To the design office,

We sell small gantry and pick-and-place axes under our own name, with our own amplifiers, and have the motors made under contract. We need a 400 W AC servo motor with built-in position feedback, 20,000 a year, at no more than €80 each.

It must give 1.3 Nm continuously at 3,000 rpm and 3.8 Nm in short peaks, and reach 4,500 rpm. Our amplifier supplies three phases at 200 V, 2.3 A continuous and 6.9 A peak. It needs position in steps of 0.05 degree or finer, over a 5 V serial link. Our machines home at every power-up.

The motor fits a standard 60 mm square servo place: a 50 H7 bore and four M5 threads on a 70 mm circle, with cap screws put in from the motor's side. The plate is aluminium, at least 250 mm square and 12 mm thick, in air up to 40 °C. Our pulleys need a 14 h6 shaft ending 30 mm from the plate, a 5 x 5 x 20 mm key and an M4 thread in the end. Belts pull 245 N at the tip, with 98 N of thrust either way, and bearings should last 10,000 hours.

Behind the plate we have 140 mm of length and 70 mm of width, and outlets may rise 50 mm above the shaft's axis. Mass is at most 1.7 kg and rotor inertia 0.5 kg cm². We ask for IP55, except at the shaft opening and plugs. Leads are at least 0.25 m long and end in our 4-way and 9-way plugs, 4.2 mm pitch. Our workshop must be able to replace the feedback electronics without opening the motor, and the shaft must arrive free of rust and dents.

The maker should be an ordinary motor works with machining, press and winding shops and board assembly, and outside suppliers for plastics, rubber, castings, forgings, extrusions, powder metal, sheet metal and coatings.

Regards,
Purchasing, linear axes

## Design

**Torque from 2.3 A inside a 60 mm square**

The shaft drives the pulley directly, so the motor itself must make all the torque. Three numbers pull against each other: 1.3 Nm from 2.3 A, 140 mm of length, and 0.5 kg cm² of rotor inertia.

An outer rotor is tempting, because torque grows with the square of the gap's radius. With its gap near 24 mm it needs only about half the length, but its 3 mm iron ring alone then weighs about 86 g at 26.5 mm radius, which is 0.6 kg cm². That is over the limit before any magnet is on, so the rotor goes inside. Iron 25 mm across and 46 mm long has about 0.13 kg cm², and 74 g of magnets at 14.2 mm radius add 0.15. With the shaft's ends and the hub I expect about 0.3.

For the winding, coils that span several slots cross each other at the ends. I would allow some 10 mm more at each end for that, which breaks the 140 mm. One coil round each of twelve teeth, facing eight poles, keeps each coil head to about 5 mm.

Torque in the air gap is 1.5 x 4 pole pairs x flux linkage x 3.25 A (the crest of 2.3 A), so the linkage must be 0.067 Vs. Four coils of 59 turns make 236 turns a phase, so each tooth carries 0.28 mWb. Through 4.6 x 46 mm of tooth that is 1.3 T, which electrical steel carries easily. At 4,500 rpm the same linkage induces about 154 V between lines; cold magnets raise that to an estimated 170 V, still under 200 V.

Getting 59 turns in decides how the stack is made. A slot has 44 mm². Two coil sides take 30 mm² at the wire's largest size, and the paper liners about 7. A winding needle would need a 2 mm lane down the slot, another 14 mm², so a closed stack cannot hold this winding. I stamp the laminations round in 0.5 mm sheet and slit the yoke behind the slots: up to a thin hinge at the rim at eleven of them, and right through at the twelfth. The stack opens into a row, is wound in neat layers and rolls shut. Each phase has about 27 m of 0.475 mm wire, or 2.6 ohms, and loses 3 x 2.3² x 2.6 = 41 W when cold.

The magnets are NdFeB arcs, thin at the edges, in two rows on two identical sintered cores. One core is turned over, which offsets the rows by 7.5 degrees. Twelve slots and eight poles cog every 15 degrees, so the rows largely cancel. A 0.2 mm glass-fibre wrap holds the magnets and leaves a 0.4 mm air gap.

**A belt pulling on the tip**

The bearings' centres lie 5.5 and 79 mm behind the mounting face. A pull of 245 N at the tip, 35.5 mm ahead of the front one, loads it with 245 x 109 / 73.5 = 363 N and the rear one with 118 N.

A wave washer behind the rear bearing pushes the whole rotor forward with 130 N. Forward thrust adds to that, so the front bearing sees 228 N axially and an equivalent load of about 580 N. A 6002 would last about 6,000 hours at 3,000 rpm. A 6202, rated near 7.65 kN, gives about 12,000, so I take the 6202. A bevelled ring wedges its outer ring against the shoulder. The rear 6001 floats.

The shaft is C45. Its worst section is the inner end of the pulley's keyway, where the moment is 245 x 23 = 5.6 Nm. Even counted as an 11 mm round, that is 43 MPa.

**Housing, heat and mass**

The housing is a frame between two end castings, held by four M3 tie screws. I considered casting the frame too, but 1.5 degrees of draft over its 71 mm length is 1.9 mm, and the wall at the flats is only 2.5 mm. An extrusion has no draft and brings the four screw channels with it; it only needs sawing, boring and a few holes. The flange and rear bracket have pockets, bosses and posts, and at 20,000 a year die casting in A380 pays for its tools. Only the seats, spigots and faces are then turned. Iron housings would add roughly 0.5 kg to an estimated 0.3 kg of aluminium and miss the mass limit.

The corners are cut back so that an 8.5 mm M5 cap head clears the body's slope by 0.4 mm, and a 4 mm key still passes beside the wider encoder cover.

The frame is shrunk over the stack with 0.08 mm. Aluminium outgrows steel by about 0.04 mm at 90 °C, so half the grip remains; ears on the stack in the screw channels back it up. Epoxy cast under vacuum buries the coil heads, carries heat to the frame and seals the wires.

**Feedback at this price**

A bought absolute encoder would take a large part of €80, and machines that home at power-up don't need one. I use a 2,500-line glass disc, a photodiode array and an LED. Counting all four edges gives 10,000 steps of 0.036 degree, and commutation tracks start the motor before it finds its index.

All of it sits behind the rear bracket under a moulded cover. I estimate the bracket at 93 °C on a black plate, so the encoder stands on a PPS base that touches it only by a thin ring, three feet and a small peg rib. A feeler sets the disc 0.3 mm from the detector. The main board plugs onto the detector board, so it comes off with four screws and no soldering iron. Cover, LED holder, cable clamp and power outlet are glass-filled PBT; at this volume moulding gives their bosses, pins and latches at no further cost.

**Leads and sealing**

Four 0.75 mm² wires rise from the resin through an outlet on top of the frame. The resin spreads over a ledge inside the outlet and holds it down, so it needs no screws. The earth wire goes through the rear bracket to its own screw; spring pins and serrated tie screws carry the earth past the liquid gasket in the joints. The encoder cable passes a rubber bush and a saddle in the cover, then a 70 mm loop of its cores, so that a pull does not reach the plug.

**Putting it together**

The wound core goes into the hot frame; wires, outlet and seal follow, then the resin. The front bearing sits in the flange and is pressed onto the shaft by a sleeve through the 18 mm shaft hole. The rotor enters from the front, and the rear bracket and tie screws close the motor. Base, detector, disc, LED holder, main board and cover follow from behind. Direct current then locks the rotor, and the main board stores the index's offset. A new main board needs that last step again. A new detector board also means resetting the disc. A soft cap covers the shaft in transit; the bare steel is wiped with rust-preventing oil before it goes on.

**Check against the brief**

- Continuous torque: missed on paper. The estimated 1.3 Nm at 2.3 A has no margin, and iron and friction, some 16 W of the loss, take 0.05 Nm of it at 3,000 rpm. Stack and magnets must grow by about 2 mm, which raises the induced 170 V to about 177 V; then to be tested.
- Peak torque: estimated 3.8 Nm at 6.9 A, with no margin; saturation is to be calculated first, then tested.
- Speed: 170 V induced at 4,500 rpm leaves room under 200 V, from which the winding's own drop has yet to be taken; to be tested under load.
- Heat: about 72 W of loss, with the winding near 108 °C on a black plate of the stated size and 125 °C on a bare one; to be tested. A bare plate also brings the bracket to about 109 °C, more than nitrile seals on the leads would stand for long. The lead seal and the cable bush are therefore moulded in FKM, like the cover's gasket, which adds to the price. On a smaller plate the rating does not hold. How warm the encoder gets behind a bracket at 109 °C must be worked out; its photodiode array is rated for 120 °C.
- Position: met, 0.036 degree, over a 5 V serial link.
- Mounting and shaft end: met, with a 50 h7 pilot, four 5.8 mm holes on a 70 mm circle, and a 14 h6 shaft ending at 30 mm with the 5 x 5 x 20 mm key and M4 thread.
- Side load: met. The 43 MPa at the keyway becomes 50 with the peak torque, and 150 with a threefold allowance for the notch; C45 bears about 250 MPa in rotating bending.
- Thrust: met forward; met rearward in strength, but not without play. The preload may fall to about 95 N with heat and real ring widths, so 98 N can shift the shaft by 0.1 to 0.2 mm. The front bearing's press fit and its ring still hold it, and the disc moves away from the detector. This stays open: a washer of about 145 N would keep some 106 N and still give about 11,000 hours; otherwise the buyer must say whether the play will do.
- Bearing life: met by calculation at 3,000 rpm, 12,000 hours; a steady 4,500 rpm would leave only about 8,000. The grease is to be tested hot.
- Length: met, 124.5 mm to the cover's rear face and 125.4 mm over its screw heads. Width: met, 62.6 mm. Outlets: met, 43 mm above the axis; the leads themselves arch higher, to about 80 mm as drawn, and the buyer is yet to be asked if there is room.
- Mass: met, 1.45 kg. Inertia: met, about 0.3 kg cm².
- IP55: to be tested.
- Leads: met, about 0.3 m, with the stated plugs.
- Change of electronics: met; both boards come off from behind with the motor closed.
- Shaft protection: covered by oil and cap, though the oiling isn't in the assembly order yet; to be tested in transit.
- Price: not costed; all parts and work must be priced against the €80 before release. The incremental encoder, the extruded frame, the two like cores and the outlet held by resin all serve it.

design.py (build123d, millimetres) builds the pieces and their assembly, and ends with product, the parts list, where each made piece names the folder of its shop programs. Its other words: bodies: what moves as one, the first standing still; joins: how the copies of a body hold; joints: a tree, each at 0 in the pose drawn; loose: taken away before the rest moves; cables: drawn only; order: each copy with the way it comes from, and how far; show: about six seconds of the product at work; stands: false if it is held, hung or bolted down; mounted: what a wall, door or bench holds; in_place: wound, tied or threaded where it sits; yearly: how many are made in a year; spec: the ratings, loads, sizes and flows of such a product; drives: what moves each axis; tools: tool points with their payload. Part 1 of 2:

FILE: design.py
"""400 W AC servo motor with a 60 mm flange, a keyed shaft and an optical encoder.

Round pieces are built along Z, with Y up. Stations ("..._at") are measured along the shaft from the flange face, rearward.
"""

import functools
import math

from build123d import *


# ---- Mounting face: 60 mm servo flange, pilot 50 h7, four M5 on a 70 circle
flange_side, flange_corner_r, flange_t = 60, 3, 7
pilot_d, pilot_h = 49.99, 3
mount_circle, mount_d = 70, 5.8
shaft_hole_d = 18  # passes the sleeve that presses the bearing on by its inner ring

# ---- Section of the body: flats, and corner reliefs for the mounting screws
body_half, body_side, body_ear, body_knee = 30, 17, 19, (19.7, 22)
edge_r, root_r = 1, 3
frame_at, bracket_at, band_t = 9, 80, 3
frame_l = bracket_at - frame_at
band_flare = 0.9
tie_x, tie_y, tie_l, tie_spot_d, tie_sink = 15.3, 25.6, 80, 6, 1
spigot_h, spigot_bore_d, spigot_play = 4, 50.6, 0.03
frame_front_bore_d, frame_raw_bore_d = 54, 53.2
dowel_place, dowel_d, dowel_l, dowel_out = (27.8, 10), 2, 8, 2.5  # a spring pin in each end of the frame clocks and earths that joint
lead_in = 0.5
m3, m3_clear, m3_core = 3, 3.4, 2.5
st, st_clear, st_pilot = 2.2, 2.4, 1.9  # thread-forming screws for glass-filled plastics

# ---- Die castings
cast_stock, cast_draft, core_draft, cast_fillet = 0.4, 1.5, 2.5, 1
gate_t, lightening_d, lightening_h = 1.5, 3.2, 6

# ---- Bearings 6202 and 6001 (bore, outside, width), bevelled retaining ring, wave washer
front_bearing, rear_bearing = (15, 35, 11), (12, 28, 8)
front_bearing_at, rear_bearing_at = 0, 75
seat_play, journal_grip = 0.01, 0.008
bearing_execution = "2Z/C3, polyurea grease"  # C3 leaves them their clearance on the pressed journals
ring_d, ring_t, ring_bevel, ring_groove_d, ring_groove_w, ring_undercut = 36.6, 1.5, 15, 37.2, 1.4, 0.2  # the bevel wedges the outer ring on its shoulder
front_boss_d, front_boss_end, front_pocket_at = 41.4, 14, 3
front_relief_d, relief_h = 29, 0.6
rear_boss_d, rear_boss_h = 32.2, 5.5
wave_gap, wave_t, wave_d, wave_w, wave_count, wave_squeeze = 1.5, 0.5, 28.04, 3, 3, 0.15

# ---- Shaft 14 h6
shaft_d, shaft_out = 13.995, 30
shoulder_at, shoulder_lead = -pilot_h - 1, (0.1, 0.4)  # a hub that is pushed home stays 1 clear of the pilot
key_w, key_l, key_depth, key_from_tip = 5, 20, 3, 3
core_key_w, core_key_l, core_key_depth = 3, 45, 1.8  # DIN 6885 A; it leads both rotor cores onto their seat, and fills their keyways for balance
key_grip = 0.02  # P9, so that the keys sit tight
end_thread, end_pitch, end_thread_l, end_drill_l = 4, 0.7, 15, 19
collar_d, core_seat_d, neck_d, stub_d, stub_end = 19, 17.02, 15.5, 7.99, 105
flat_r, flat_l, centre_d = 3.5, 6, 3  # the stub's flat lies in line with both keyways

# ---- Stator: a hinged chain of 12 teeth
slots, stack_at, lamination_t, laminations = 12, 20, 0.5, 92
stack_l = laminations * lamination_t
stator_d, stator_bore_d, stator_grip = 55, 33, 0.08  # shrunk in; half of the grip is left with the frame at 90 C
ear_w, ear_reach, ear_r = 3.2, 28.1, 0.4  # four ears clock the stack in the frame's screw channels
tooth_w, tooth_tip, tooth_root, slot_opening, slot_r = 4.6, 17.4, 24.2, 2.2, 0.5
hinge_w, hinge_hole_d, slit_w = 0.5, 0.6, 0.02
peg_u, peg_size, peg_play, peg_h = 26.1, (2.5, 1.1), 0.1, 1.5  # u runs along a tooth, v across it
liner_t, liner_cuff = 0.18, 0.8
insulator_d, saddle_h, guard_h, wall_h, post_w, insulator_h = 53.8, 1.6, 4, 4, 3.6, 5.5
wire_d, wire_pitch, coil_corner_r = 0.475, 0.541, 0.8  # IEC 60317 grade 2: the pitch is the largest size over the enamel
coil_layers = (11, 11, 11, 11, 8, 5, 2)  # turns in each nested layer
coil_root, coil_w, coil_l = tooth_root - liner_t, tooth_w + 2 * liner_t, stack_l + 2 * saddle_h
terminal_u, terminal_v, terminal_w, terminal_l, terminal_depth, terminal_hole_d = 25.1, 3.5, 0.64, 6.5, 3, 0.8  # a square pin's corners cut into the round hole
link_board_d, link_board_bore_d, link_board_t = 53.2, 34, 1
coil_hole_d, phase_hole_d, phase_pad_r = 1.1, 1.3, 19.5
phase_turns = {"V": 73, "W": 89, "U": 105}
link_board_at = stack_at + stack_l + insulator_h
potting_from, potting_to = 14.3, 75.5

# ---- Rotor: 8 poles in two rows
poles, row_skew, air_gap, wrap_t, bond_t = 8, 7.5, 0.4, 0.2, 0.04
core_d, core_bore_d, core_l, core_keyway = 25, 17, stack_l / 2, (3.05, 1.4)
rib_w, rib_h = 0.8, 0.6
magnet_l, magnet_arc, magnet_edge = 22.9, 41, 1.3
rotor_d = stator_bore_d - 2 * air_gap
putty_r, putty_d, putty_h = 11, 2.6, 1.2

# ---- Rear face of the bracket
pad_at, pad_d, post_d, base_pilot_d, base_pilot_h, stub_hole_d = 88, 35, 7, 20, 2, 9
base_screw_r, base_screw_turns = 18.5, (15, 165, 270)
base_peg, base_peg_h = (0, 15), 1.6
earth_r, earth_turn, earth_post_h, earth_slot, earth_slot_size = 22.5, 60, 3, (-4.5, 21.5), (8, 4.4)
short_screw_l, lug_t, lug_l, lug_turn = 8, 0.8, 10, 168
cover_boss_d = 6.2

# ---- Encoder
base_d, base_t, deck_t, base_step_d, base_step_h, base_ring_d = 48, 7, 2, 45, 1, 23.4
foot_d, foot_t, base_sink_d, base_relief, boss_d, boss_l = 9.8, 2, 7, (14, 3, 1), 4.8, 5.5
board_t, track_r, sensor_size, optical_gap = 1.6, 14.5, (5, 5, 0.9), 0.3
detector_half, detector_top, detector_r, detector_screw, detector_peg = 15.5, -10, 22, (12.5, -15), (8.5, -12.3)
pin_d, pin_play, board_pin_h = 2, 0.05, 4.5  # moulded pins that locate the boards and the holder
header_pins, header_pitch, header_y, header_hole_d = 9, 1.27, -19.8, 0.65
header_w, header_pin, header_reach, header_socket_h, header_socket_depth = 2.1, 0.4, 9, 4.4, 3.6
header_nets = ("+5V", "A", "B", "Z", "GND", "W", "V", "U", "LED")
hub_d, hub_bore_d, hub_flange_d, hub_flange_t, hub_screw_turns, hub_screw_l = 14, 8, 19, 2.5, (0, 90), 3
disc_d, disc_bore_d, disc_t = 33, 14.5, 1
holder_h, pillar_r, pillar_d, pillar_turns, pin_turns = 12, 20, 5.2, (40, 140, 200, 340), (115, 295)
shelf_w, shelf_t, led_boss_d, led_gap = 24, 1.5, 7, 1
led_d, led_can_h, led_lens, led_pitch, led_pad_hole_d = 4.7, 3.7, (4, 1.1), 2.54, 0.7  # TO-46 can
socket_ways, socket_pitch, socket_y, socket_size, plug_size = 5, 2, 3, (14, 9.4, 6.4), (11.4, 9, 4)  # Molex DuraClik
plug_floor, plug_depth, plug_grip = 0.8, 6, 0.04
base_top = pad_at + base_t
main_board_at = base_top + holder_h
disc_at = base_top + board_t + sensor_size[2] + optical_gap
hub_at, hub_screw_at = disc_at - bond_t - hub_flange_t, stub_end - flat_l / 2
led_seat_at = disc_at + disc_t + led_gap + led_lens[1] + led_can_h

# ---- Encoder cover
motor_l, cover_grow, cover_belly, cover_wall, cover_draft = 124.5, 1.3, 29.6, 2, 0.75
lip_l, lip_step, cover_edge_r, head_relief = 2.2, 0.15, 1, 0.6
recess_x, recess_y, recess_r, recess_depth = 21.5, 9, 4, 2.8
cover_screw_x, cover_screw_y, column_d = 26.5, 14.5, 8.6
cover_screw_l, washer_d, washer_t, spring_washer_d, spring_washer_t = 40, 6.5, 0.5, 5.2, 0.8
gasket_gap, gasket_t, gasket_lip = 1.6, 2, (1.2, 18, 4.5)  # squeezed 20 % when the cover stands on its bosses
cover_at = bracket_at + band_t + gasket_gap
axis_height = body_half + cover_grow

# ---- Encoder cable bush
bush_at, bush_w, bush_h, bush_front, bush_rear, bush_slope, bush_lean = 115, 24, 8.3, 10.8, 7.4, 2.4, 0.5
bush_seam = (1, 0.4, 0.3)  # place, width, depth
bush_window, bush_window_r, bush_squeeze, bush_lip, bush_nose_h = (10, 12), 3.8, 0.25, 0.7, 3
cable_d, cable_grip, core_wire_d = 6, 0.3, 1
clamp_y, clamp_w, clamp_t, clamp_screw_x, clamp_bite = 21.5, 6, 2, 7, 0.7  # a saddle inside the cover takes a pull on the cable

# ---- Power outlet
outlet_at, outlet_size, outlet_h, outlet_foot, outlet_foot_h = 72, (10, 19), 13, (8.4, 17.4), 2
outlet_window, outlet_window_r, outlet_neck_h, outlet_passage, outlet_wall, outlet_draft = (7.2, 16.2), 1.7, 2.2, (5, 14), 1.3, 0.6
latch_size, latch_pitch, latch_z, outlet_seam_z, side_seam_x = (1.8, 2), 6, 10.6, 8.6, -3.2
seal_h, seal_squeeze, nub_h, lead_d, lead_pitch, lead_grip, lead_shift, sleeve_d = 5, 0.45, 0.5, 1.8, 3.6, 0.2, 0.5, 7.5
rivet_z, rivet_ledge = 3.5, 0.8  # the stator's resin rises through the neck and spreads over this ledge

# ---- Plugs at the ends of the leads, 4.2 mm pitch
lead_plug_l, lead_plug_nose, lead_plug_pitch, lead_plug_wall = 24, 10, 4.2, 0.7

# ---- Shipping cap and its band
cap_mouth_at, cap_l, cap_wall, cap_tip_d, cap_draft, cap_grip = shoulder_at, 41.5, 0.9, 10.5, 0.5, 0.1
tab_reach, tab_w, tab_turn = 18, 12, 48
band_at, band_section = -13, (1.3, 2.3)

MIN = (Align.CENTER, Align.CENTER, Align.MIN)
MAX = (Align.CENTER, Align.CENTER, Align.MAX)


def tan(angle):
    return math.tan(math.radians(angle))


def polar(r, angle):
    return r * math.cos(math.radians(angle)), r * math.sin(math.radians(angle))


def corners(x, y):
    return [(x, y), (-x, y), (-x, -y), (x, -y)]


def ring_of(r, count, start):
    return [polar(r, start + k * 360 / count) for k in range(count)]


mount_holes = ring_of(mount_circle / 2, 4, 45)
tie_holes = corners(tie_x, tie_y)
tie_turns = [math.degrees(math.atan2(y, x)) % 360 for x, y in tie_holes]
cover_holes = corners(cover_screw_x, cover_screw_y)
base_holes = [polar(base_screw_r, turn) for turn in base_screw_turns]
holder_holes = [polar(pillar_r, turn) for turn in pillar_turns]
holder_pins = [polar(pillar_r, turn) for turn in pin_turns]
detector_holes, detector_pins = corners(*detector_screw)[:2], corners(*detector_peg)[:2]
clamp_holes = corners(clamp_screw_x, clamp_y)[:2]
header_holes = [((k - (header_pins - 1) / 2) * header_pitch, header_y) for k in range(header_pins)]
led_holes = [(side * led_pitch / 2, -track_r) for side in (-1, 1)]
earth_hole = polar(earth_r, earth_turn)
slot_pitch = 360 / slots
tooth_turns = [90 + slot_pitch * (k - 1) for k in range(slots)]
slot_turns = [turn + slot_pitch / 2 for turn in tooth_turns]
seam_turn = slot_turns[slots // 2]
terminals = corners(terminal_u, -terminal_v)[::3]
coil_holes = [[tuple(Vector(place).rotate(Axis.Z, turn))[:2] for place in terminals] for turn in tooth_turns]
phase_holes = {phase: polar(phase_pad_r, turn) for phase, turn in phase_turns.items()}
lead_ys = [(k - 1.5) * lead_pitch for k in range(4)]


def outline(grow=0, belly=None, edge=None):
    """The body's section, moved out by grow; belly: the depth of a shallower bottom flat."""
    with BuildSketch() as sharp:
        quarter = [(body_half, body_side), body_knee, (body_ear, body_half)]
        half = quarter + [(-x, y) for x, y in reversed(quarter)]
        Polygon(*half, *[(-x, -y) for x, y in half], align=None)
        if grow:
            offset(amount=grow, kind=Kind.INTERSECTION)
        if belly:
            split(bisect_by=Plane.XZ.offset(belly), keep=Keep.BOTTOM)
        fillet(sharp.vertices().sort_by_distance((0, 0, 0))[4:], edge or edge_r + grow / 2)
        fillet(sharp.vertices().sort_by_distance((0, 0, 0))[:4], root_r - grow)
    return sharp.sketch


def turned(*profile, mode=Mode.ADD):
    """Revolves a profile of (radius, z) about Z, in the part that is being built."""
    with BuildSketch(Plane.XZ, mode=Mode.PRIVATE) as section:
        Polygon(*profile, align=None)
    return revolve(section.sketch, Axis.Z, mode=mode)


def drilled(places, d, z0, z1):
    with Locations([(x, y, z0) for x, y in places]):
        Cylinder(d / 2, z1 - z0, align=MIN, mode=Mode.SUBTRACT)


def blind(place, d, mouth, depth, point=140):
    """A hole that ends in the drill's point; depth runs along +Z to the full diameter's end."""
    tip = depth + math.copysign(d / 2 / tan(point / 2), depth)
    with BuildPart(mode=Mode.PRIVATE) as hole:
        turned((0, 0), (d / 2, 0), (d / 2, depth), (0, tip))
    with Locations((*place, mouth)):
        add(hole.part, mode=Mode.SUBTRACT)


def locating_pin(d, h):
    """Stands on z = 0, with a tapered tip."""
    with BuildPart(mode=Mode.PRIVATE) as pin:
        turned((0, 0), (d / 2, 0), (d / 2 - 0.01 * h, h - 0.6), (d / 2 - 0.35, h), (0, h))
    return pin.part


def cast_pocket(inner, outer, floor, mouth):
    """A drafted ring pocket with round roots; its radii hold at the mouth."""
    lean = abs(mouth - floor) * tan(core_draft)
    with BuildSketch(Plane.XZ, mode=Mode.PRIVATE) as section:
        Polygon((inner + lean, floor), (outer - lean, floor), (outer, mouth), (inner, mouth), align=None)
        fillet([v for v in section.vertices() if abs(v.Y - floor) < 1e-6], cast_fillet)
    revolve(section.sketch, Axis.Z, mode=Mode.SUBTRACT)


# ======================================================================== housing

front_seat_r = (front_bearing[1] + seat_play) / 2
rear_seat_r = (rear_bearing[1] + seat_play) / 2
front_spigot_r = (frame_front_bore_d - spigot_play) / 2
rear_spigot_r = (stator_d - spigot_play) / 2
ring_at = front_bearing_at + front_bearing[2]
groove_at = ring_at - ring_undercut
rear_floor = rear_bearing_at + rear_bearing[2] + wave_gap - bracket_at


def groove_flank(r):
    """The station of the ring groove's bevelled flank at that radius."""
    return groove_at + ring_groove_w + (ring_groove_d / 2 - r) * tan(ring_bevel)


def round_roots(part, *circles):
    """Rounds the circular edges given as (radius, z)."""
    fillet([edge for edge in part.edges().filter_by(GeomType.CIRCLE) for r, z in circles
            if abs(edge.radius - r) < 0.01 and abs(edge.arc_center.Z - z) < 0.01], cast_fillet / 2 + 0.1)


@functools.cache
def flange_casting():
    """Parted at the back of the square, and gated through a web in the shaft hole."""
    s, top = cast_stock, front_boss_end + cast_stock
    with BuildPart() as casting:
        with BuildSketch(Plane.XY.offset(flange_t)):
            RectangleRounded(flange_side, flange_side, flange_corner_r)
        extrude(amount=-flange_t - s, taper=cast_draft)
        extrude(Pos(0, 0, flange_t) * outline(), frame_at + s - flange_t, taper=cast_draft)
        turned((0, -pilot_h - s), (pilot_d / 2 + s - 0.2, -pilot_h - s), (pilot_d / 2 + s, -s), (0, -s))
        turned((0, frame_at + s), (front_spigot_r + s, frame_at + s), (front_spigot_r + s - 0.2, frame_at + spigot_h + s),
               (spigot_bore_d / 2 - 1, frame_at + spigot_h + s), (spigot_bore_d / 2 - 2, top), (0, top))
        cast_pocket(front_boss_d / 2, spigot_bore_d / 2, front_pocket_at, top)
        mouth, floor, web = front_seat_r - 0.25, front_bearing_at + s, gate_t - pilot_h - s
        foot = mouth - (top - floor) * tan(core_draft)
        turned((0, web), (shaft_hole_d / 2 - s - 0.2, web), (shaft_hole_d / 2 - s, floor), (foot, floor), (mouth, top), (0, top), mode=Mode.SUBTRACT)
        round_roots(casting, (pilot_d / 2 + s, -s), (front_spigot_r + s, frame_at + s), (foot, floor))
        with Locations([(x, y, -s) for x, y in mount_holes]):
            Cone(mount_d / 2 - 0.15, mount_d / 2 - 0.5, flange_t + s, align=MIN, mode=Mode.SUBTRACT)
        with Locations([(x, y, frame_at + s) for x, y in corners(tie_y, tie_x)]):
            Cone(lightening_d / 2 - lightening_h * tan(core_draft), lightening_d / 2, lightening_h, align=MAX, mode=Mode.SUBTRACT)
        with Locations([(x, y, frame_at + s) for x, y in tie_holes]):  # a lead for the tap drill
            Cone(0.95, 1.25, lightening_h, align=MAX, mode=Mode.SUBTRACT)
    return casting.part


def make_front_flange():
    c, far, end = lead_in, flange_side, frame_at + spigot_h
    with BuildPart() as flange:
        add(flange_casting())
        turned((0, -pilot_h), (pilot_d / 2 - 0.3, -pilot_h), (pilot_d / 2, -pilot_h + 0.3), (pilot_d / 2, 0), (far, 0),
               (far, frame_at), (front_spigot_r, frame_at), (front_spigot_r, end - c), (front_spigot_r - c, end),
               (front_boss_d / 2 + 2, end), (front_boss_d / 2 + 2, front_boss_end), (0, front_boss_end), mode=Mode.INTERSECT)
        turned((0, -pilot_h), (shaft_hole_d / 2, -pilot_h), (shaft_hole_d / 2, front_bearing_at - relief_h),
               (front_relief_d / 2, front_bearing_at - relief_h), (front_relief_d / 2, front_bearing_at), (front_seat_r, front_bearing_at),
               (front_seat_r, groove_at), (ring_groove_d / 2, groove_at), (ring_groove_d / 2, groove_at + ring_groove_w),
               (front_seat_r, groove_flank(front_seat_r)), (front_seat_r, front_boss_end - 0.3), (front_seat_r + 0.3, front_boss_end),
               (0, front_boss_end), mode=Mode.SUBTRACT)
        drilled(mount_holes, mount_d, 0, flange_t)
        drilled(tie_holes, m3, 0, frame_at)
        blind(dowel_place, dowel_d, frame_at, -dowel_out - 0.5)
    return flange.part


@functools.cache
def frame_section():
    """The extruded section: four channels for the tie screws open into the bore."""
    with BuildSketch() as section:
        add(outline())
        Circle(frame_raw_bore_d / 2, mode=Mode.SUBTRACT)
        for x, y in tie_holes:
            SlotCenterPoint((0.9 * x, 0.9 * y), (x, y), m3_clear, mode=Mode.SUBTRACT)
    return section.sketch


def make_frame():
    c, r, front_r, shoulder = lead_in, stator_d / 2, frame_front_bore_d / 2, stack_at - frame_at
    with BuildPart() as frame:
        extrude(frame_section(), frame_l)
        turned((0, 0), (front_r + 0.3, 0), (front_r, 0.3), (front_r, shoulder), (r, shoulder), (r, frame_l - c), (r + c, frame_l),
               (0, frame_l), mode=Mode.SUBTRACT)
        with BuildSketch(Plane.XZ.offset(-body_half)):
            with Locations((0, outlet_at - frame_at)):
                RectangleRounded(outlet_window[1], outlet_window[0], outlet_window_r)
        extrude(amount=body_half / 4, mode=Mode.SUBTRACT)
        for mouth, way in ((0, 1), (frame_l, -1)):
            blind(dowel_place, dowel_d, mouth, way * (dowel_l - dowel_out), 118)
    return frame.part


@functools.cache
def bracket_casting():
    """Parted at the gasket face, and gated through a web in the shaft hole. The band flares from the frame out to the cover."""
    s, pad = cast_stock, pad_at - bracket_at + cast_stock
    with BuildPart() as casting:
        flare = math.degrees(math.atan(band_flare / band_t))
        extrude(Pos(0, 0, band_t) * outline(band_flare, edge=edge_r + band_flare), -band_t - s, taper=flare)
        turned((0, -s), (rear_spigot_r + s, -s), (rear_spigot_r + s - 0.2, -spigot_h - s), (spigot_bore_d / 2 - 1, -spigot_h - s),
               (spigot_bore_d / 2 - 2, -rear_boss_h - s), (0, -rear_boss_h - s))
        cast_pocket(rear_boss_d / 2, spigot_bore_d / 2 + 0.3, 0, -rear_boss_h - s)
        with BuildSketch(Plane.XY.offset(band_t)) as seat:
            with Locations(Rot(0, 0, 90)):
                Circle(pad_d / 2)
            with Locations(base_holes):
                Circle(post_d / 2)
            fillet(seat.vertices().filter_by(lambda v: abs(math.hypot(v.X, v.Y) - pad_d / 2) < 1e-3 and abs(v.X) > 1), cast_fillet)
        extrude(amount=pad - band_t, taper=core_draft)
        turned((0, pad), (base_pilot_d / 2 + s, pad), (base_pilot_d / 2 + s - 0.2, pad + base_pilot_h), (0, pad + base_pilot_h))
        for places, d, h in ((cover_holes, cover_boss_d, pad - band_t), ([earth_hole], cover_boss_d, earth_post_h + s)):
            with Locations([(x, y, band_t) for x, y in places]):
                Cone(d / 2, d / 2 - h * tan(core_draft), h, align=MIN)
        with BuildSketch(Plane.XY.offset(band_t)):  # passes the earth wire with its lug
            with Locations(earth_slot):
                SlotOverall(*earth_slot_size)
        extrude(amount=-band_t - 1.5 * cast_fillet, taper=-2 * core_draft, mode=Mode.SUBTRACT)
        mouth, floor, bottom, web = rear_seat_r - 0.25, rear_floor - s, -rear_boss_h - s, pad + base_pilot_h - gate_t
        foot = mouth - (floor - bottom) * tan(core_draft)
        turned((0, bottom), (mouth, bottom), (foot, floor), (stub_hole_d / 2 - 0.3, floor), (stub_hole_d / 2 - 0.6, web), (0, web), mode=Mode.SUBTRACT)
        round_roots(casting, (base_pilot_d / 2 + s, pad), (rear_spigot_r + s, -s), (foot, floor))
    return casting.part


def make_rear_bracket():
    c, far, pad, pilot_r = lead_in, flange_side, pad_at - bracket_at, (base_pilot_d - spigot_play) / 2
    with BuildPart() as bracket:
        add(bracket_casting())
        turned((0, -rear_boss_h), (rear_boss_d / 2 + 2, -rear_boss_h), (rear_boss_d / 2 + 2, -spigot_h), (rear_spigot_r - c, -spigot_h),
               (rear_spigot_r, c - spigot_h), (rear_spigot_r, 0), (far, 0), (far, pad), (pilot_r, pad),
               (pilot_r, pad + base_pilot_h - c), (pilot_r - c, pad + base_pilot_h), (0, pad + base_pilot_h), mode=Mode.INTERSECT)
        turned((0, -rear_boss_h), (rear_seat_r + c, -rear_boss_h), (rear_seat_r, c - rear_boss_h), (rear_seat_r, rear_floor),
               (stub_hole_d / 2, rear_floor), (stub_hole_d / 2, pad + base_pilot_h), (0, pad + base_pilot_h), mode=Mode.SUBTRACT)
        drilled(tie_holes, m3_clear, 0, band_t)
        drilled(tie_holes, tie_spot_d, band_t - tie_sink, band_t)
        drilled([*cover_holes, *base_holes, earth_hole], m3, -1, pad)
        drilled([earth_hole], post_d, band_t + earth_post_h, pad)
        drilled([dowel_place], dowel_d, 0, band_t)
        blind(base_peg, m3_core, pad, -base_peg_h - 0.4)
    return bracket.part


def make_spring_pin():
    """Drawn a little larger than its holes."""
    r = dowel_d / 2 + 0.02
    with BuildPart() as pin:
        turned((0.6, 0), (r - 0.2, 0), (r, 0.4), (r, dowel_l - 0.4), (r - 0.2, dowel_l), (0.6, dowel_l))
        Box(dowel_d, 0.2, dowel_l, align=(Align.MIN, Align.CENTER, Align.MIN), mode=Mode.SUBTRACT)
    return pin.part


# ======================================================================== stator


def slot_corners():
    """Half of a slot that lies about +X: under the tooth's tip, at its foot, at its root, and in the middle of the yoke."""
    on_tooth = lambda u, v: tuple(Vector(u, -v).rotate(Axis.Z, slot_pitch / 2))[:2]
    edge = (tooth_tip * math.sin(math.radians(slot_pitch / 2)) - slot_opening / 2) / math.cos(math.radians(slot_pitch / 2))
    return [on_tooth(tooth_tip, edge), on_tooth(tooth_tip, tooth_w / 2), on_tooth(tooth_root, tooth_w / 2), (slot_apex, 0)]


lamination_r = (stator_d + stator_grip) / 2
slot_apex = tooth_root / math.cos(math.radians(slot_pitch / 2))
hinge_r = lamination_r - hinge_w - hinge_hole_d / 2


@functools.cache
def slot_section():
    half = [(stator_bore_d / 2 - 1, slot_opening / 2), *slot_corners()]
    with BuildSketch() as slot:
        Polygon(*[(x, -y) for x, y in half], *reversed(half[:-1]), align=None)
        fillet([v for v in slot.vertices() if abs(v.Y) > slot_opening / 2 + 1e-3], slot_r)
    return slot.sketch


def make_lamination():
    """Stamped round. The yoke is slit behind each slot up to a hinge at the rim, and right through at the seam,
    so that the stack opens into a straight row of teeth for winding, and is then rolled shut."""
    with BuildPart() as lamination:
        with BuildSketch():
            Circle(lamination_r)
            with Locations([Rot(0, 0, turn) for turn in tie_turns]):
                RectangleRounded(ear_reach, ear_w, ear_r, align=(Align.MIN, Align.CENTER))
            Circle(stator_bore_d / 2, mode=Mode.SUBTRACT)
            with PolarLocations(0, slots, slot_turns[0]):
                add(slot_section(), mode=Mode.SUBTRACT)
                Rectangle(hinge_r, slit_w, align=(Align.MIN, Align.CENTER), mode=Mode.SUBTRACT)
            with Locations([polar(hinge_r, turn) for turn in slot_turns if turn != seam_turn]):
                Circle(hinge_hole_d / 2, mode=Mode.SUBTRACT)
            with Locations(Rot(0, 0, seam_turn)):
                Rectangle(stator_d, slit_w, align=(Align.MIN, Align.CENTER), mode=Mode.SUBTRACT)
            with PolarLocations(peg_u, slots):
                SlotOverall(*[size + peg_play for size in peg_size], rotation=90, mode=Mode.SUBTRACT)
        extrude(amount=lamination_t)
    return lamination.part


def tooth_sector(margin):
    """One tooth's share of the circle, about +X, less a margin along both sides."""
    apex = margin / math.sin(math.radians(slot_pitch / 2))
    with BuildSketch(mode=Mode.PRIVATE) as sector:
        Polygon((apex, 0), *[(stator_d, side * (stator_d - apex) * tan(slot_pitch / 2)) for side in (-1, 1)], align=None)
    return sector.sketch


def make_slot_liner():
    """Wraps one side of a coil all round: yoke, tooth, tip, and a flap that is folded over after winding."""
    # The flap's overlap at the yoke is drawn closed
    with BuildPart() as liner:
        with BuildSketch() as section:
            with Locations((tooth_tip, tooth_w / 2)):
                Rectangle(tooth_root - tooth_tip, tooth_root, align=(Align.MIN, Align.MIN))
            add(tooth_sector(slit_w), mode=Mode.INTERSECT)
            fillet(section.vertices(), slot_r)
            add(offset(section.sketch, -liner_t, mode=Mode.PRIVATE), mode=Mode.SUBTRACT)
        extrude(amount=stack_l / 2 + liner_cuff, both=True)
    return liner.part


@functools.cache
def make_insulator():
    """Caps one end of one tooth: a guard toward the rotor, a rounded saddle, and a wall with two terminal holes and a post for the board."""
    guard_u = stator_bore_d / 2 + 0.1
    with BuildPart() as insulator:
        with BuildSketch():
            Circle(insulator_d / 2)
            add(tooth_sector(0.15), mode=Mode.INTERSECT)
            split(bisect_by=Plane.YZ.offset(tooth_root))
        extrude(amount=wall_h, taper=0.6)
        with BuildSketch(Plane.XY.offset(wall_h)):
            with Locations((tooth_root + 0.2, 0)):
                Rectangle(2, post_w, align=(Align.MIN, Align.CENTER))
        extrude(amount=insulator_h - wall_h, taper=1)
        with BuildSketch():
            with Locations((guard_u, 0)):
                Rectangle(tooth_tip - guard_u, tooth_w + 2.2, align=(Align.MIN, Align.CENTER))
        extrude(amount=guard_h, taper=0.5)
        with BuildSketch(Plane.YZ.offset(tooth_tip - 0.3)) as saddle:
            Rectangle(tooth_w - 0.05, saddle_h, align=(Align.CENTER, Align.MIN))
            fillet(saddle.vertices().group_by(Axis.Y)[-1], coil_corner_r - 0.1)
        extrude(amount=tooth_root - tooth_tip + 0.6)
        with BuildSketch():
            with Locations((peg_u, 0)):
                SlotOverall(*peg_size, rotation=90)
        extrude(amount=-peg_h, taper=3)
        drilled(terminals, terminal_hole_d, wall_h - terminal_depth, wall_h)
    return insulator.part


@functools.cache
def make_terminal_pin():
    with BuildPart() as pin:
        Box(terminal_w, terminal_w, terminal_l, align=MIN)
        chamfer(pin.edges().filter_by(Axis.Z, reverse=True), 0.2)
    return pin.part


coil_builds = [wire_pitch * (1 + k * math.cos(math.radians(30))) for k in range(len(coil_layers))]


@functools.cache
def coil_envelope():
    """Along +X, about the middle of the stack. Each end takes two turns round its terminal pin."""
    # Each layer of wire is a plain ring, and so are the turns on the pins
    with BuildPart() as envelope:
        for turns, build in zip(coil_layers, coil_builds):
            with BuildSketch(Plane.YZ.offset(coil_root)):
                RectangleRounded(coil_w + 2 * build, coil_l + 2 * build, coil_corner_r + build)
            extrude(amount=-turns * wire_pitch)
        extrude(tooth_sector(liner_t + 2 * slit_w), coil_l, both=True, mode=Mode.INTERSECT)
        with BuildSketch(Plane.XY.offset(stack_l / 2 + wall_h)):
            with Locations(terminals):
                Rectangle(terminal_u - coil_root + wire_pitch, wire_d, align=(Align.MAX, Align.CENTER))
        extrude(amount=wire_d)
        with Locations([(u, v, stack_l / 2 + wall_h) for u, v in terminals]):
            Cylinder(terminal_hole_d / 2 + wire_d, 2 * wire_pitch, align=MIN)
    return envelope.part


def make_stator_coil():
    with BuildPart() as coil:
        add(coil_envelope())
        with BuildSketch(Plane.YZ):
            RectangleRounded(coil_w, coil_l, coil_corner_r)
        extrude(amount=tooth_root, mode=Mode.SUBTRACT)
        with Locations((coil_root, 0, 0)):  # clear of the liners' creases
            Box(0.25, coil_w + 0.5, stack_l + 2 * liner_cuff + 0.1, align=(Align.MAX, Align.CENTER, Align.CENTER), mode=Mode.SUBTRACT)
        with Locations(terminals):
            Box(terminal_w, terminal_w, stack_l, align=MIN, mode=Mode.SUBTRACT)
    return coil.part


def on_teeth(*places):
    """These places on every tooth, relative to the middle of the stack."""
    return [Rot(0, 0, turn) * place for place in places for turn in tooth_turns]


turned_over = Rot(180, 0, 0)
insulator_places = on_teeth(turned_over * Pos(0, 0, stack_l / 2), Pos(0, 0, stack_l / 2))
liner_places = on_teeth(Pos(), turned_over)
terminal_places = on_teeth(*[Pos(u, v, stack_l / 2 + wall_h - terminal_depth) for u, v in terminals])
stack_middle = stack_at + stack_l / 2
wire_at = link_board_at + link_board_t + lead_d / 2 + 0.1


def inner_run(k):
    """(station, across, up) of power wire k, from its pad, or for the earth from the bracket's pocket, between the terminal pins and up to the seal."""
    y = lead_ys[k]
    between = math.copysign(6.2 if abs(y) > lead_pitch else 1.2, y)
    first = [(bracket_at - 1.5, -6.3, 22), (potting_to, between, 23.6)] if k == 0 else [(wire_at, *phase_holes["UWV"[k - 1]]), (wire_at, between, terminal_u - 1)]
    return [*first, (wire_at - 0.1, y, body_half - outlet_neck_h), (outlet_at + lead_shift, y, body_half + rivet_z), (outlet_at + lead_shift, y, body_half + outlet_h - seal_h)]


def headings(points, start, end):
    """A wire's direction at each point of its course."""
    return [Vector(d).normalized() for d in (start, *[Vector(b) - Vector(a) for a, b in zip(points, points[2:])], end)]


def make_potting():
    """Cast under vacuum in the frame, round a mandrel and four rods for the tie screws. It buries coil heads, pins, board and wires,
    and fills the power outlet up to its seal, where it forms a head that holds the outlet on the frame."""
    # The films of resin inside the slots are left out
    inner_r = stator_bore_d / 2 + 0.05
    with BuildPart() as potting:
        for bore_d, z0, z1 in ((frame_front_bore_d, potting_from, stack_at), (stator_d, stack_at + stack_l, potting_to)):
            turned((inner_r, z0), (bore_d / 2, z0), (bore_d / 2, z1), (inner_r, z1))
        with BuildSketch(Plane.XY.offset(stack_middle)):
            with PolarLocations(0, slots, slot_turns[0]):
                add(slot_section())
        extrude(amount=stack_l / 2 + liner_cuff + 0.05, both=True, mode=Mode.SUBTRACT)
        with BuildSketch(Plane.XY.offset(stack_middle)):
            with PolarLocations(inner_r + 0.05, slots, slot_turns[0]):
                Rectangle(1, slot_opening - 0.2, align=(Align.MIN, Align.CENTER))
        extrude(amount=stack_l / 2 + 2 * liner_cuff, both=True)
        with Locations(Plane((0, body_half, outlet_at), x_dir=(0, 0, 1), z_dir=(0, 1, 0))):
            add(lead_passage(outlet_neck_h + 2))
        with Locations((0, 0, stack_middle)):
            for places, piece in ((insulator_places, make_insulator()), (on_teeth(Pos()), coil_envelope())):
                with Locations(places):
                    add(piece, mode=Mode.SUBTRACT)
            with Locations(terminal_places):
                Box(terminal_w, terminal_w, terminal_l, align=MIN, mode=Mode.SUBTRACT)
                Cylinder(terminal_hole_d / 2, terminal_depth, align=MIN, mode=Mode.SUBTRACT)
        turned(*[(d / 2, link_board_at + z) for d, z in ((link_board_bore_d, 0), (link_board_d, 0), (link_board_d, link_board_t), (link_board_bore_d, link_board_t))], mode=Mode.SUBTRACT)
        for k in range(len(lead_ys)):
            points = [Vector(y, z, station) for station, y, z in inner_run(k)]
            points.append(points[-1] + Vector(0, 1, 0))
            course = Edge.make_spline(points, headings(points, points[1] - points[0], (0, 1, 0)), scale=False)
            with BuildSketch(Plane(course @ 0, z_dir=course % 0)):
                Circle(lead_d / 2)
            sweep(path=course, mode=Mode.SUBTRACT)
    return potting.part


def make_link_board():
    with BuildPart() as board:
        Cylinder(link_board_d / 2, link_board_t, align=MIN)
        drilled([(0, 0)], link_board_bore_d, 0, link_board_t)
        drilled([hole for pair in coil_holes for hole in pair], coil_hole_d, 0, link_board_t)
        drilled(phase_holes.values(), phase_hole_d, 0, link_board_t)
    return board.part


# ======================================================================== rotor

key_middle = key_from_tip + key_l / 2 - shaft_out
keyways = [(shaft_d, key_middle, key_l, key_w - key_grip, key_depth), (core_seat_d, stack_middle, core_key_l, core_key_w - key_grip, core_key_depth)]
rear_journal_end = rear_bearing_at + rear_bearing[2] + 0.5
shaft_steps = [(shaft_d, -shaft_out, shoulder_at), (front_bearing[0] + journal_grip, shoulder_at, ring_at), (collar_d, ring_at, stack_at),
               (core_seat_d, stack_at, stack_at + stack_l), (neck_d, stack_at + stack_l, rear_bearing_at),
               (rear_bearing[0] + journal_grip, rear_bearing_at, rear_journal_end), (stub_d, rear_journal_end, stub_end)]


def shaft_profile(stock=lambda d: 0):
    """(radius, z) from tip to stub; each step has a lead-in on the end that faces away from the collar."""
    points = []
    for d, z0, z1 in shaft_steps:
        r, (c, length) = d / 2 + stock(d), {-shaft_out: (lead_in, lead_in), shoulder_at: shoulder_lead}.get(z0, (0.3, 0.3))
        c, length = c + stock(d), length * (1 + stock(d) / c)
        points += [(r - c, z0), (r, z0 + length)] if z0 < ring_at else [(r, z0)]
        points += [(r, z1 - length), (r - c, z1)] if z1 > stack_at else [(r, z1)]
    return points


def make_shaft():
    r, core_r = end_thread / 2, (end_thread - end_pitch) / 2
    with BuildPart() as shaft:
        turned((0, -shaft_out), *shaft_profile(), (centre_d / 2, stub_end), (0, stub_end - centre_d / 2))
        hole = [(0, 0), (r + 0.3, 0), (r, 0.3), (r, end_thread_l), (core_r, end_thread_l), (core_r, end_drill_l - core_r / tan(59)), (0, end_drill_l)]
        turned(*[(x, z - shaft_out) for x, z in hole], mode=Mode.SUBTRACT)
        for d, middle, length, width, depth in keyways:
            with BuildSketch(Plane.YZ.offset(d / 2 - depth)):
                with Locations((0, middle)):
                    SlotOverall(length, width, rotation=90)
            extrude(amount=depth, mode=Mode.SUBTRACT)
        with Locations((flat_r, 0, stub_end)):
            Box(stub_d, stub_d, flat_l, align=(Align.MIN, Align.CENTER, Align.MAX), mode=Mode.SUBTRACT)
    return shaft.part


def make_key(width, length):
    with BuildPart() as key:
        with BuildSketch(Plane.YZ):
            SlotOverall(length, width, rotation=90)
        extrude(amount=width)
        chamfer(key.faces().sort_by(Axis.X)[-1].edges(), 0.25)
    return key.part


def core_section(bore_d=core_bore_d):
    """The poles lie half the skew off the keyway, so that the second core, turned over, gives the whole skew."""
    with BuildSketch() as section:
        Circle(core_d / 2)
        with PolarLocations(core_d / 2, poles, (360 / poles - row_skew) / 2):
            RectangleRounded(2 * rib_h, rib_w, 0.25)
        Circle(bore_d / 2, mode=Mode.SUBTRACT)
        RectangleRounded(core_bore_d / 2 + core_keyway[1], core_keyway[0], 0.3, align=(Align.MIN, Align.CENTER), mode=Mode.SUBTRACT)
    return section.sketch


def make_rotor_core(bore_d=core_bore_d):
    """Carries one row of magnets between its ribs; the other core's ribs are their end stop."""
    land_r, c = core_bore_d / 2 + 0.15, 0.3
    with BuildPart() as core:
        extrude(core_section(bore_d), core_l)
        for end, floor in ((0, c), (core_l, core_l - c)):  # each chamfer ends in a land, for the punch
            turned((0, end), (land_r + c, end), (land_r, floor), (0, floor), mode=Mode.SUBTRACT)
    return core.part


def make_magnet():
    seat_r = core_d / 2 + bond_t
    with BuildPart() as magnet:
        with BuildSketch():
            with BuildLine():
                seat = CenterArc((0, 0), seat_r, -magnet_arc / 2, magnet_arc)
                crown = ThreePointArc(polar(seat_r + magnet_edge, -magnet_arc / 2), (rotor_d / 2 - wrap_t, 0), polar(seat_r + magnet_edge, magnet_arc / 2))
                Line(seat @ 0, crown @ 0)
                Line(seat @ 1, crown @ 1)
            make_face()
        extrude(amount=magnet_l)
    return magnet.part


def make_wrap():
    with BuildPart() as wrap:
        turned((rotor_d / 2 - wrap_t, 0), (rotor_d / 2, 0), (rotor_d / 2, stack_l), (rotor_d / 2 - wrap_t, stack_l))
    return wrap.part


def make_putty():
    with BuildPart() as putty:
        Cylinder(putty_d / 2, putty_h, align=MIN)
        fillet(putty.edges().sort_by(Axis.Z)[-1], putty_h - 0.2)
    return putty.part


def make_inner_ring(bore, outside, width):
    with BuildPart() as ring:
        r = (bore + 0.32 * (outside - bore)) / 2
        turned((bore / 2, 0), (r, 0), (r, width), (bore / 2, width))
    return ring.part


def make_outer_ring(bore, outside, width):
    """With its two shields."""
    with BuildPart() as ring:
        lip, race = (bore + 0.32 * (outside - bore)) / 2 + 0.05, (bore + 0.68 * (outside - bore)) / 2
        turned((lip, 0.3), (race, 0.3), (race, 0), (outside / 2, 0), (outside / 2, width), (race, width), (race, width - 0.3), (lip, width - 0.3))
    return ring.part


def make_retaining_ring():
    r, heel = ring_d / 2, ring_groove_d / 2 - (ring_at + ring_t - groove_at - ring_groove_w) / tan(ring_bevel)
    with BuildPart() as ring:
        with BuildSketch():
            Circle(r)
            with Locations((0, 0.7)):
                Circle(r - 2.7, mode=Mode.SUBTRACT)
            eyes = [polar(r - 3, 90 + side * 19) for side in (1, -1)]
            with Locations(eyes):
                Circle(2.4)
                Circle(1.25, mode=Mode.SUBTRACT)
            with Locations((0, r)):
                Rectangle(6, 10, mode=Mode.SUBTRACT)
        extrude(amount=ring_t)
        turned((heel, ring_t), (r + 1, groove_flank(r + 1) - ring_at), (r + 1, ring_t), mode=Mode.SUBTRACT)
    return ring.part


def make_wave_washer():
    """Drawn a little higher than its gap, into the faces that it presses."""
    rise, steps = (wave_gap - wave_t) / 2 + wave_squeeze, 12 * wave_count
    rims = [Edge.make_spline([(*polar(r, 360 * k / steps), (wave_gap + side * wave_t) / 2 + rise * math.cos(2 * math.pi * wave_count * k / steps))
                              for k in range(steps)], periodic=True, parameters=list(range(steps + 1)))
            for r, side in ((wave_d / 2 - wave_w, -1), (wave_d / 2, -1), (wave_d / 2, 1), (wave_d / 2 - wave_w, 1))]
    with BuildPart() as washer:
        add(Solid(Shell([Face.make_surface_from_curves(a, b) for a, b in zip(rims, rims[1:] + rims[:1])])).fix())
    return washer.part


# ======================================================================== encoder


@functools.cache
def base_bores():
    """All that is formed from the deck's side: the screws' sinks and pilot holes, and the holder's pin hole."""
    with BuildPart() as bores:
        for places, d, z0, z1 in ((base_holes, base_sink_d, foot_t, base_t), (base_holes, m3_clear, 0, foot_t),
                                  ([*holder_holes, *detector_holes], st_pilot - 0.05, base_t - boss_l, base_t), (holder_pins[:1], pin_d, base_t - deck_t, base_t)):
            with Locations([(x, y, z0) for x, y in places]):
                Cone(d / 2, d / 2 + (z1 - z0) * tan(0.6), z1 - z0, align=MIN)
    return bores.part


@functools.cache
def make_encoder_base():
    """A deck on a thin ring and three feet, which keep the bracket's heat from the boards."""
    r, step_r, bore_r, under, step = base_d / 2, base_step_d / 2, base_pilot_d / 2, base_t - deck_t, base_t - base_step_h
    with BuildPart() as base:
        turned((0, under), (r, under), (r, step), (step_r, step), (step_r, base_t - 0.3), (step_r - 0.3, base_t), (0, base_t))
        with BuildSketch(Plane.XY.offset(under)):
            Circle(base_ring_d / 2)
            with Locations(base_holes):
                Circle(foot_d / 2)
            SlotCenterPoint(Vector(base_peg) / 2, base_peg, m3_core + 0.7)
        extrude(amount=-under, taper=1)
        with Locations([(x, y, under) for x, y in (*holder_holes, *detector_holes)]):
            Cone(boss_d / 2 - 0.1, boss_d / 2, boss_l - deck_t, align=MAX)
        with Locations(Pos(*base_peg) * turned_over):
            add(locating_pin(m3_core - pin_play, base_peg_h))
        with Locations([(x, y, base_t) for x, y in detector_pins]):
            add(locating_pin(pin_d - pin_play, board_t + 0.3))
        turned((0, 0), (bore_r + 0.3, 0), (bore_r, 0.3), (bore_r, base_t), (0, base_t), mode=Mode.SUBTRACT)
        add(base_bores(), mode=Mode.SUBTRACT)
        with BuildSketch(Plane.XY.offset(base_t)):  # room for the header's pins
            with Locations((0, header_y)):
                SlotOverall(*base_relief[:2])
        extrude(amount=-base_relief[2], mode=Mode.SUBTRACT)
    return base.part


hub_l = stub_end - hub_at


def make_disc_hub():
    """Slides on the stub until a feeler sets the optical gap; the screw on the stub's flat clocks it to the magnets."""
    r, flange_r, bore_r = hub_d / 2, hub_flange_d / 2, hub_bore_d / 2
    with BuildPart() as hub:
        turned((bore_r + 0.3, 0), (flange_r - 0.3, 0), (flange_r, 0.3), (flange_r, hub_flange_t), (r, hub_flange_t), (r, hub_l - 0.3), (r - 0.3, hub_l),
               (bore_r + 0.3, hub_l), (bore_r, hub_l - 0.3), (bore_r, 0.3))
        with Locations([Rot(0, 0, turn) * Pos(0, 0, hub_screw_at - hub_at) * Rot(0, 90, 0) for turn in hub_screw_turns]):
            Cylinder(m3 / 2, hub_d, align=MIN, mode=Mode.SUBTRACT)
    return hub.part


def make_code_disc():
    """Its bore stays clear of the hub: it is centred on its tracks, with the index over the first hub screw, and bonded to the flange's face."""
    with BuildPart() as disc:
        Cylinder(disc_d / 2, disc_t, align=MIN)
        drilled([(0, 0)], disc_bore_d, 0, disc_t)
    return disc.part


def make_detector_board():
    with BuildPart() as board:
        with BuildSketch():
            Circle(detector_r)
            with Locations((0, detector_top)):
                Rectangle(2 * detector_half, detector_r, align=(Align.CENTER, Align.MAX), mode=Mode.INTERSECT)
        extrude(amount=board_t)
        for places, d in ((detector_holes, st_clear), (detector_pins, pin_d), (header_holes, header_hole_d)):
            drilled(places, d, 0, board_t)
    return board.part


def make_photo_sensor():
    with BuildPart() as sensor:
        Box(*sensor_size, align=MIN)
    return sensor.part


def make_main_board():
    with BuildPart() as board:
        Cylinder(base_d / 2, board_t, align=MIN)
        for places, d in ((holder_holes, st_clear), (holder_pins, pin_d), (header_holes, header_hole_d), (led_holes, led_pad_hole_d)):
            drilled(places, d, 0, board_t)
    return board.part


@functools.cache
def make_led_holder():
    """A dust ring round the disc, with four pillars and two pins for the main board and a shelf for the LED. Parted at the LED's seat."""
    r, inner_r, seat = base_d / 2, base_step_d / 2 + 0.1, led_seat_at - base_top
    with BuildPart() as holder:
        with BuildSketch(Plane.XY.offset(-base_step_h)):
            Circle(r)
        extrude(amount=holder_h + base_step_h, taper=0.6)
        turned((0, -base_step_h), (inner_r + 0.2, -base_step_h), (inner_r, 0), (0, 0), mode=Mode.SUBTRACT)
        with BuildSketch() as room:
            Circle(inner_r)
            for turns, d in ((pillar_turns, pillar_d), (pin_turns[:1], pin_d + 0.6)):
                with Locations([Rot(0, 0, turn) * Pos(pillar_r + 2, 0) for turn in turns]):
                    SlotOverall(d + 4, d, mode=Mode.SUBTRACT)
        extrude(amount=seat, taper=0.6, mode=Mode.SUBTRACT)
        extrude(Pos(0, 0, holder_h) * room.sketch, seat - holder_h, taper=3, mode=Mode.SUBTRACT)
        with BuildSketch(Plane.XY.offset(seat)) as shelf:
            with Locations((0, -track_r + led_boss_d / 2 + 0.7)):
                Rectangle(shelf_w, r, align=(Align.CENTER, Align.MAX))
            fillet(shelf.vertices().group_by(Axis.Y)[-1], 2)
            Circle(inner_r + 0.5, mode=Mode.INTERSECT)
            with Locations((0, header_y)):
                RectangleRounded(header_pins * header_pitch + 1.2, header_w + 0.7, 0.5, mode=Mode.SUBTRACT)
        extrude(amount=-shelf_t, taper=3)
        with Locations((0, -track_r, seat - shelf_t)):
            Cone(led_boss_d / 2 - 0.1, led_boss_d / 2, shelf_t, align=MAX)
        drilled([(0, -track_r)], led_d + pin_play, seat - 2 * shelf_t, seat)
        with Locations((0, -track_r, seat)):
            Cone((led_d + pin_play) / 2, led_d / 2 + 0.25, 0.5, align=MAX, mode=Mode.SUBTRACT)
        with Locations((*holder_pins[1], seat)):
            Cone(pin_d / 2 + 0.4, pin_d / 2 + 0.3, holder_h - seat, align=MIN)
        with Locations([(x, y, holder_h) for x, y in holder_pins]):
            add(locating_pin(pin_d - pin_play, board_pin_h))
        with Locations(Pos(*holder_pins[0]) * turned_over):
            add(locating_pin(pin_d - pin_play, deck_t))
        with Locations(holder_holes):
            Cone(st_clear / 2 + 0.12, st_clear / 2, holder_h, align=MIN, mode=Mode.SUBTRACT)
    return holder.part


def make_led():
    """Its lens looks toward -Z."""
    with BuildPart() as led:
        Cylinder(led_d / 2 + 0.4, 0.3, align=MIN)
        Cylinder(led_d / 2, led_can_h, align=MAX)
        with Locations((0, 0, -led_can_h)):
            Cylinder(led_lens[0] / 2, led_lens[1], align=MAX)
        fillet(led.edges().sort_by(Axis.Z)[0], led_lens[1] - 0.1)
        with GridLocations(led_pitch, 0, 2, 1):
            Cylinder(0.225, main_board_at + board_t + 1 - led_seat_at, align=MIN)
    return led.part


def make_header():
    """Stands on the detector board."""
    with BuildPart() as header:
        Box(header_pins * header_pitch, header_w, 2.5, align=MIN)
        with GridLocations(header_pitch, 0, header_pins, 1), Locations((0, 0, header_reach)):
            Box(header_pin, header_pin, header_reach + board_t + 0.5, align=MAX)
    return header.part


def make_header_socket():
    """Hangs under the main board, which thus comes off without a soldering iron."""
    with BuildPart() as socket:
        Box(header_pins * header_pitch + 0.4, header_w, header_socket_h, align=MAX)
        with GridLocations(header_pitch, 0, header_pins, 1):
            Box(header_pin, header_pin, board_t + 0.6, align=MIN)
            with Locations((0, 0, -header_socket_h)):
                Box(header_pin, header_pin - plug_grip, header_socket_depth, align=MIN, mode=Mode.SUBTRACT)
    return socket.part


def make_socket():
    """Side entry, open toward -Y, with a keyway in its roof and a window for the plug's latch."""
    with BuildPart() as socket:
        Box(*socket_size, align=MIN)
        with Locations((0, -socket_size[1] / 2, plug_floor)):
            Box(plug_size[0] - plug_grip, plug_depth, plug_size[2], align=(Align.CENTER, Align.MIN, Align.MIN), mode=Mode.SUBTRACT)
            Box(4, plug_depth, plug_size[2] + 0.9, align=(Align.CENTER, Align.MIN, Align.MIN), mode=Mode.SUBTRACT)
        with Locations((0, plug_depth / 2 - socket_size[1] / 2, plug_size[2])):
            Box(2.4, 2, socket_size[2], align=MIN, mode=Mode.SUBTRACT)
    return socket.part

def make_board_plug():
    """Its nose lies at y = 0."""
    with BuildPart() as plug:
        Box(*plug_size, align=(Align.CENTER, Align.MAX, Align.MIN))
        with BuildSketch(Plane.YZ):  # the latch
            Polygon(*[(-y, plug_size[2] + z) for y, z in ((0, 0), (1, 0), (1, 0.3), (plug_size[1], 0.3), (plug_size[1], 0.8), (plug_depth / 2 + 0.95, 0.8),
                                                          (plug_depth / 2 + 0.95, 1.2), (plug_depth / 2 - 0.5, 0.8), (0, 0.8))], align=None)
        extrude(amount=1.1, both=True)
    return plug.part


# ======================================================================== cover and outlets

cover_l = motor_l - cover_at


@functools.cache
def cover_skin():
    with BuildPart() as skin:
        extrude(outline(cover_grow - lip_step + lip_l * tan(cover_draft), cover_belly), cover_l, taper=cover_draft)
        fillet(skin.faces().sort_by(Axis.Z)[-1].edges(), cover_edge_r)
        extrude(outline(cover_grow), lip_l, taper=cover_draft)
        add(screw_recesses(0), mode=Mode.SUBTRACT)
    return skin.part


def screw_recesses(grow):
    """The four corners of the rear face that lie lower, for the screw heads."""
    size = body_half
    with BuildPart() as recesses:
        with BuildSketch(Plane.XY.offset(cover_l - recess_depth - grow)):
            with Locations(corners(recess_x + size / 2, recess_y + size / 2)):
                RectangleRounded(size + 2 * grow, size + 2 * grow, recess_r + grow)
        extrude(amount=recess_depth + grow, taper=-5)
    return recesses.part


def cable_cradle():
    """On the cover's rear wall: two bosses, and two ribs between them on which the cable lies."""
    face, h = bush_at - cover_at, motor_l - cover_wall - bush_at
    with BuildPart() as cradle:
        with BuildSketch(Plane.XY.offset(face)):
            with Locations(clamp_holes):
                Circle(boss_d / 2)
            with Locations([(0, clamp_y + side * 1.5) for side in (1, -1)]):
                Rectangle(2 * clamp_screw_x, 1.1)
        extrude(amount=h, taper=-cover_draft)
        with Locations((0, clamp_y, face)):
            Cylinder(cable_d / 2, clamp_w, rotation=(90, 0, 0), mode=Mode.SUBTRACT)
        with Locations([(x, y, face) for x, y in clamp_holes]):
            Cone(st_pilot / 2 + 0.03, st_pilot / 2 - 0.03, boss_l, align=MIN, mode=Mode.SUBTRACT)
    return cradle.part


def make_cable_clamp():
    """Its ears bear at z = 0, and its arch stands toward -Z. A rib bites the jacket between the cradle's two ribs."""
    with BuildPart() as clamp:
        with BuildSketch():
            SlotCenterToCenter(2 * clamp_screw_x, clamp_w)
        extrude(amount=-clamp_t)
        Cylinder(cable_d / 2 + clamp_t - 0.4, clamp_w, rotation=(90, 0, 0))
        split(bisect_by=Plane.XY, keep=Keep.BOTTOM)
        Cylinder(cable_d / 2, clamp_w, rotation=(90, 0, 0), mode=Mode.SUBTRACT)
        with Locations((0, 0, clamp_bite - cable_d / 2)):
            Box(cable_d - 1.6, 1.2, clamp_bite + 0.3, align=MAX)
        drilled([(x, 0) for x, _ in clamp_holes], st_clear, -clamp_t, 0)
    return clamp.part


@functools.cache
def cover_room():
    """All that the core forms: the room, the holes of the four screw columns, and the cable's cradle."""
    inside, floor, socket = cover_grow - cover_wall, cover_l - recess_depth, pad_at - cover_at
    with BuildPart() as room:
        with BuildSketch() as section:
            add(outline(inside, cover_belly - cover_wall, edge=1.2))
            with Locations(cover_holes):
                Circle(column_d / 2, mode=Mode.SUBTRACT)
        extrude(section.faces().sort_by(SortBy.AREA)[-1], cover_l - cover_wall, taper=cover_draft)
        with BuildSketch() as mouth:  # clears the heads of the lower tie screws
            add(outline(inside, edge=1.2))
            Rectangle(2 * body_knee[0], 2 * body_half, align=(Align.CENTER, Align.MAX), mode=Mode.INTERSECT)
        extrude(amount=head_relief, taper=cover_draft)
        add(screw_recesses(cover_wall), mode=Mode.SUBTRACT)
        with Locations(cover_holes):
            Cone(cover_boss_d / 2 + 0.15, cover_boss_d / 2 + 0.05, socket, align=MIN)
        with Locations([(x, y, socket) for x, y in cover_holes]):
            Cone(m3_clear / 2 + 0.35, m3_clear / 2, floor - socket, align=MIN)
        add(cable_cradle(), mode=Mode.SUBTRACT)
    return room.part


bush_seat = cover_grow - lip_step + body_half - (bush_at - cover_at - lip_l) * tan(cover_draft)


def cover_window():
    with BuildPart() as window:
        with BuildSketch(Plane.XZ.offset(lead_in - bush_seat)) as throat:
            with Locations((0, bush_at - cover_at)):
                RectangleRounded(bush_window[1], bush_window[0], bush_window_r)
        extrude(amount=cover_wall)
        extrude(throat.sketch, -1 - lead_in, taper=-30)
    return window.part


@functools.cache
def make_encoder_cover():
    with BuildPart() as cover:
        add(cover_skin())
        add(cover_room(), mode=Mode.SUBTRACT)
        add(cover_window(), mode=Mode.SUBTRACT)
    return cover.part


def make_gasket():
    with BuildPart() as gasket:
        with BuildSketch():
            add(outline(band_flare))
            with BuildSketch(mode=Mode.SUBTRACT):
                add(outline(cover_grow - cover_wall - 0.1, edge=1.2))
                with Locations(cover_holes):
                    Circle(column_d / 2, mode=Mode.SUBTRACT)
            with Locations(cover_holes):
                Circle(cover_boss_d / 2, mode=Mode.SUBTRACT)
        extrude(amount=gasket_t)
        wall = body_half + cover_grow - cover_wall
        with PolarLocations(wall, 3, 0, 270):  # lips inside the cover's four walls keep it from bowing out
            Box(*gasket_lip, align=(Align.MAX, Align.CENTER, Align.MIN))
        with PolarLocations(cover_belly - cover_wall, 1, 270):
            Box(*gasket_lip, align=(Align.MAX, Align.CENTER, Align.MIN))
            Box(cover_wall, gasket_lip[1], gasket_t, align=(Align.MIN, Align.CENTER, Align.MIN))
    return gasket.part


def bush_block(inset=0):
    with BuildPart() as block:
        for z, front, rear, w in ((0, bush_front, bush_rear, bush_w), (bush_h - inset, bush_front - bush_slope, bush_rear - bush_lean, bush_w - 2 * bush_lean)):
            with BuildSketch(Plane.XY.offset(z)):
                with Locations(((rear - front) / 2, 0)):
                    RectangleRounded(front + rear, w - 2 * inset, 1.2)
        loft(ruled=True)
        fillet(block.faces().sort_by(Axis.Z)[-1].edges(), 0.7 - inset)
    return block.part


@functools.cache
def make_cable_bush():
    """X runs along the motor, Z up from the cover. Its nose is smaller than the window and its lip catches under the wall; it goes in empty,
    and the cable, drawn through it afterwards, locks it there. The neck is drawn as moulded, wider than the window."""
    place, width, depth = bush_seam
    grown = lambda by: RectangleRounded(*[size + 2 * by for size in bush_window], bush_window_r + by)
    with BuildPart() as bush:
        add(bush_block())
        with Locations((place, 0, 0)):  # the seam, on the mould's parting line
            Box(width, 2 * bush_w, 2 * bush_h, align=MIN, mode=Mode.SUBTRACT)
        add(bush_block(depth))
        with BuildSketch():
            grown(bush_squeeze)
        extrude(amount=-cover_wall)
        with BuildSketch(Plane.XY.offset(-cover_wall)):
            grown(bush_squeeze + bush_lip)
        extrude(amount=-bush_nose_h, taper=26)
        drilled([(0, 0)], cable_d - cable_grip, -cover_wall - bush_nose_h, bush_h)
    return bush.part


seal_size = (outlet_size[0] - 2 * outlet_wall, outlet_size[1] - 2 * outlet_wall)
nub_top = latch_z + latch_size[1] / 2 - 0.05 - outlet_h + seal_h


def outlet_latches():
    """Three windows for the seal's nubs and the step under them, all formed by one slide."""
    with BuildPart() as latches:
        with BuildSketch(Plane.YZ.offset(-outlet_size[0] / 2)):
            with Locations([(k * latch_pitch, latch_z) for k in (-1, 0, 1)]):
                Rectangle(*latch_size)
        extrude(amount=outlet_wall + 0.2)
        with Locations((-outlet_size[0] / 2, 0, outlet_seam_z)):
            Box(0.7, outlet_size[1] - 3, 0.6)
    return latches.part


def lead_passage(depth=outlet_neck_h):
    """Narrow in the neck, from that depth under the frame's face, and wider above the ledge."""
    with BuildPart() as passage:
        with BuildSketch(Plane.XY.offset(rivet_z)):
            RectangleRounded(*outlet_passage, 1)
        extrude(amount=-rivet_z - depth, taper=-outlet_draft)
        with BuildSketch(Plane.XY.offset(rivet_z)):
            RectangleRounded(*[size + 2 * rivet_ledge for size in outlet_passage], 1)
        extrude(amount=outlet_h - seal_h - rivet_z, taper=-outlet_draft)
    return passage.part
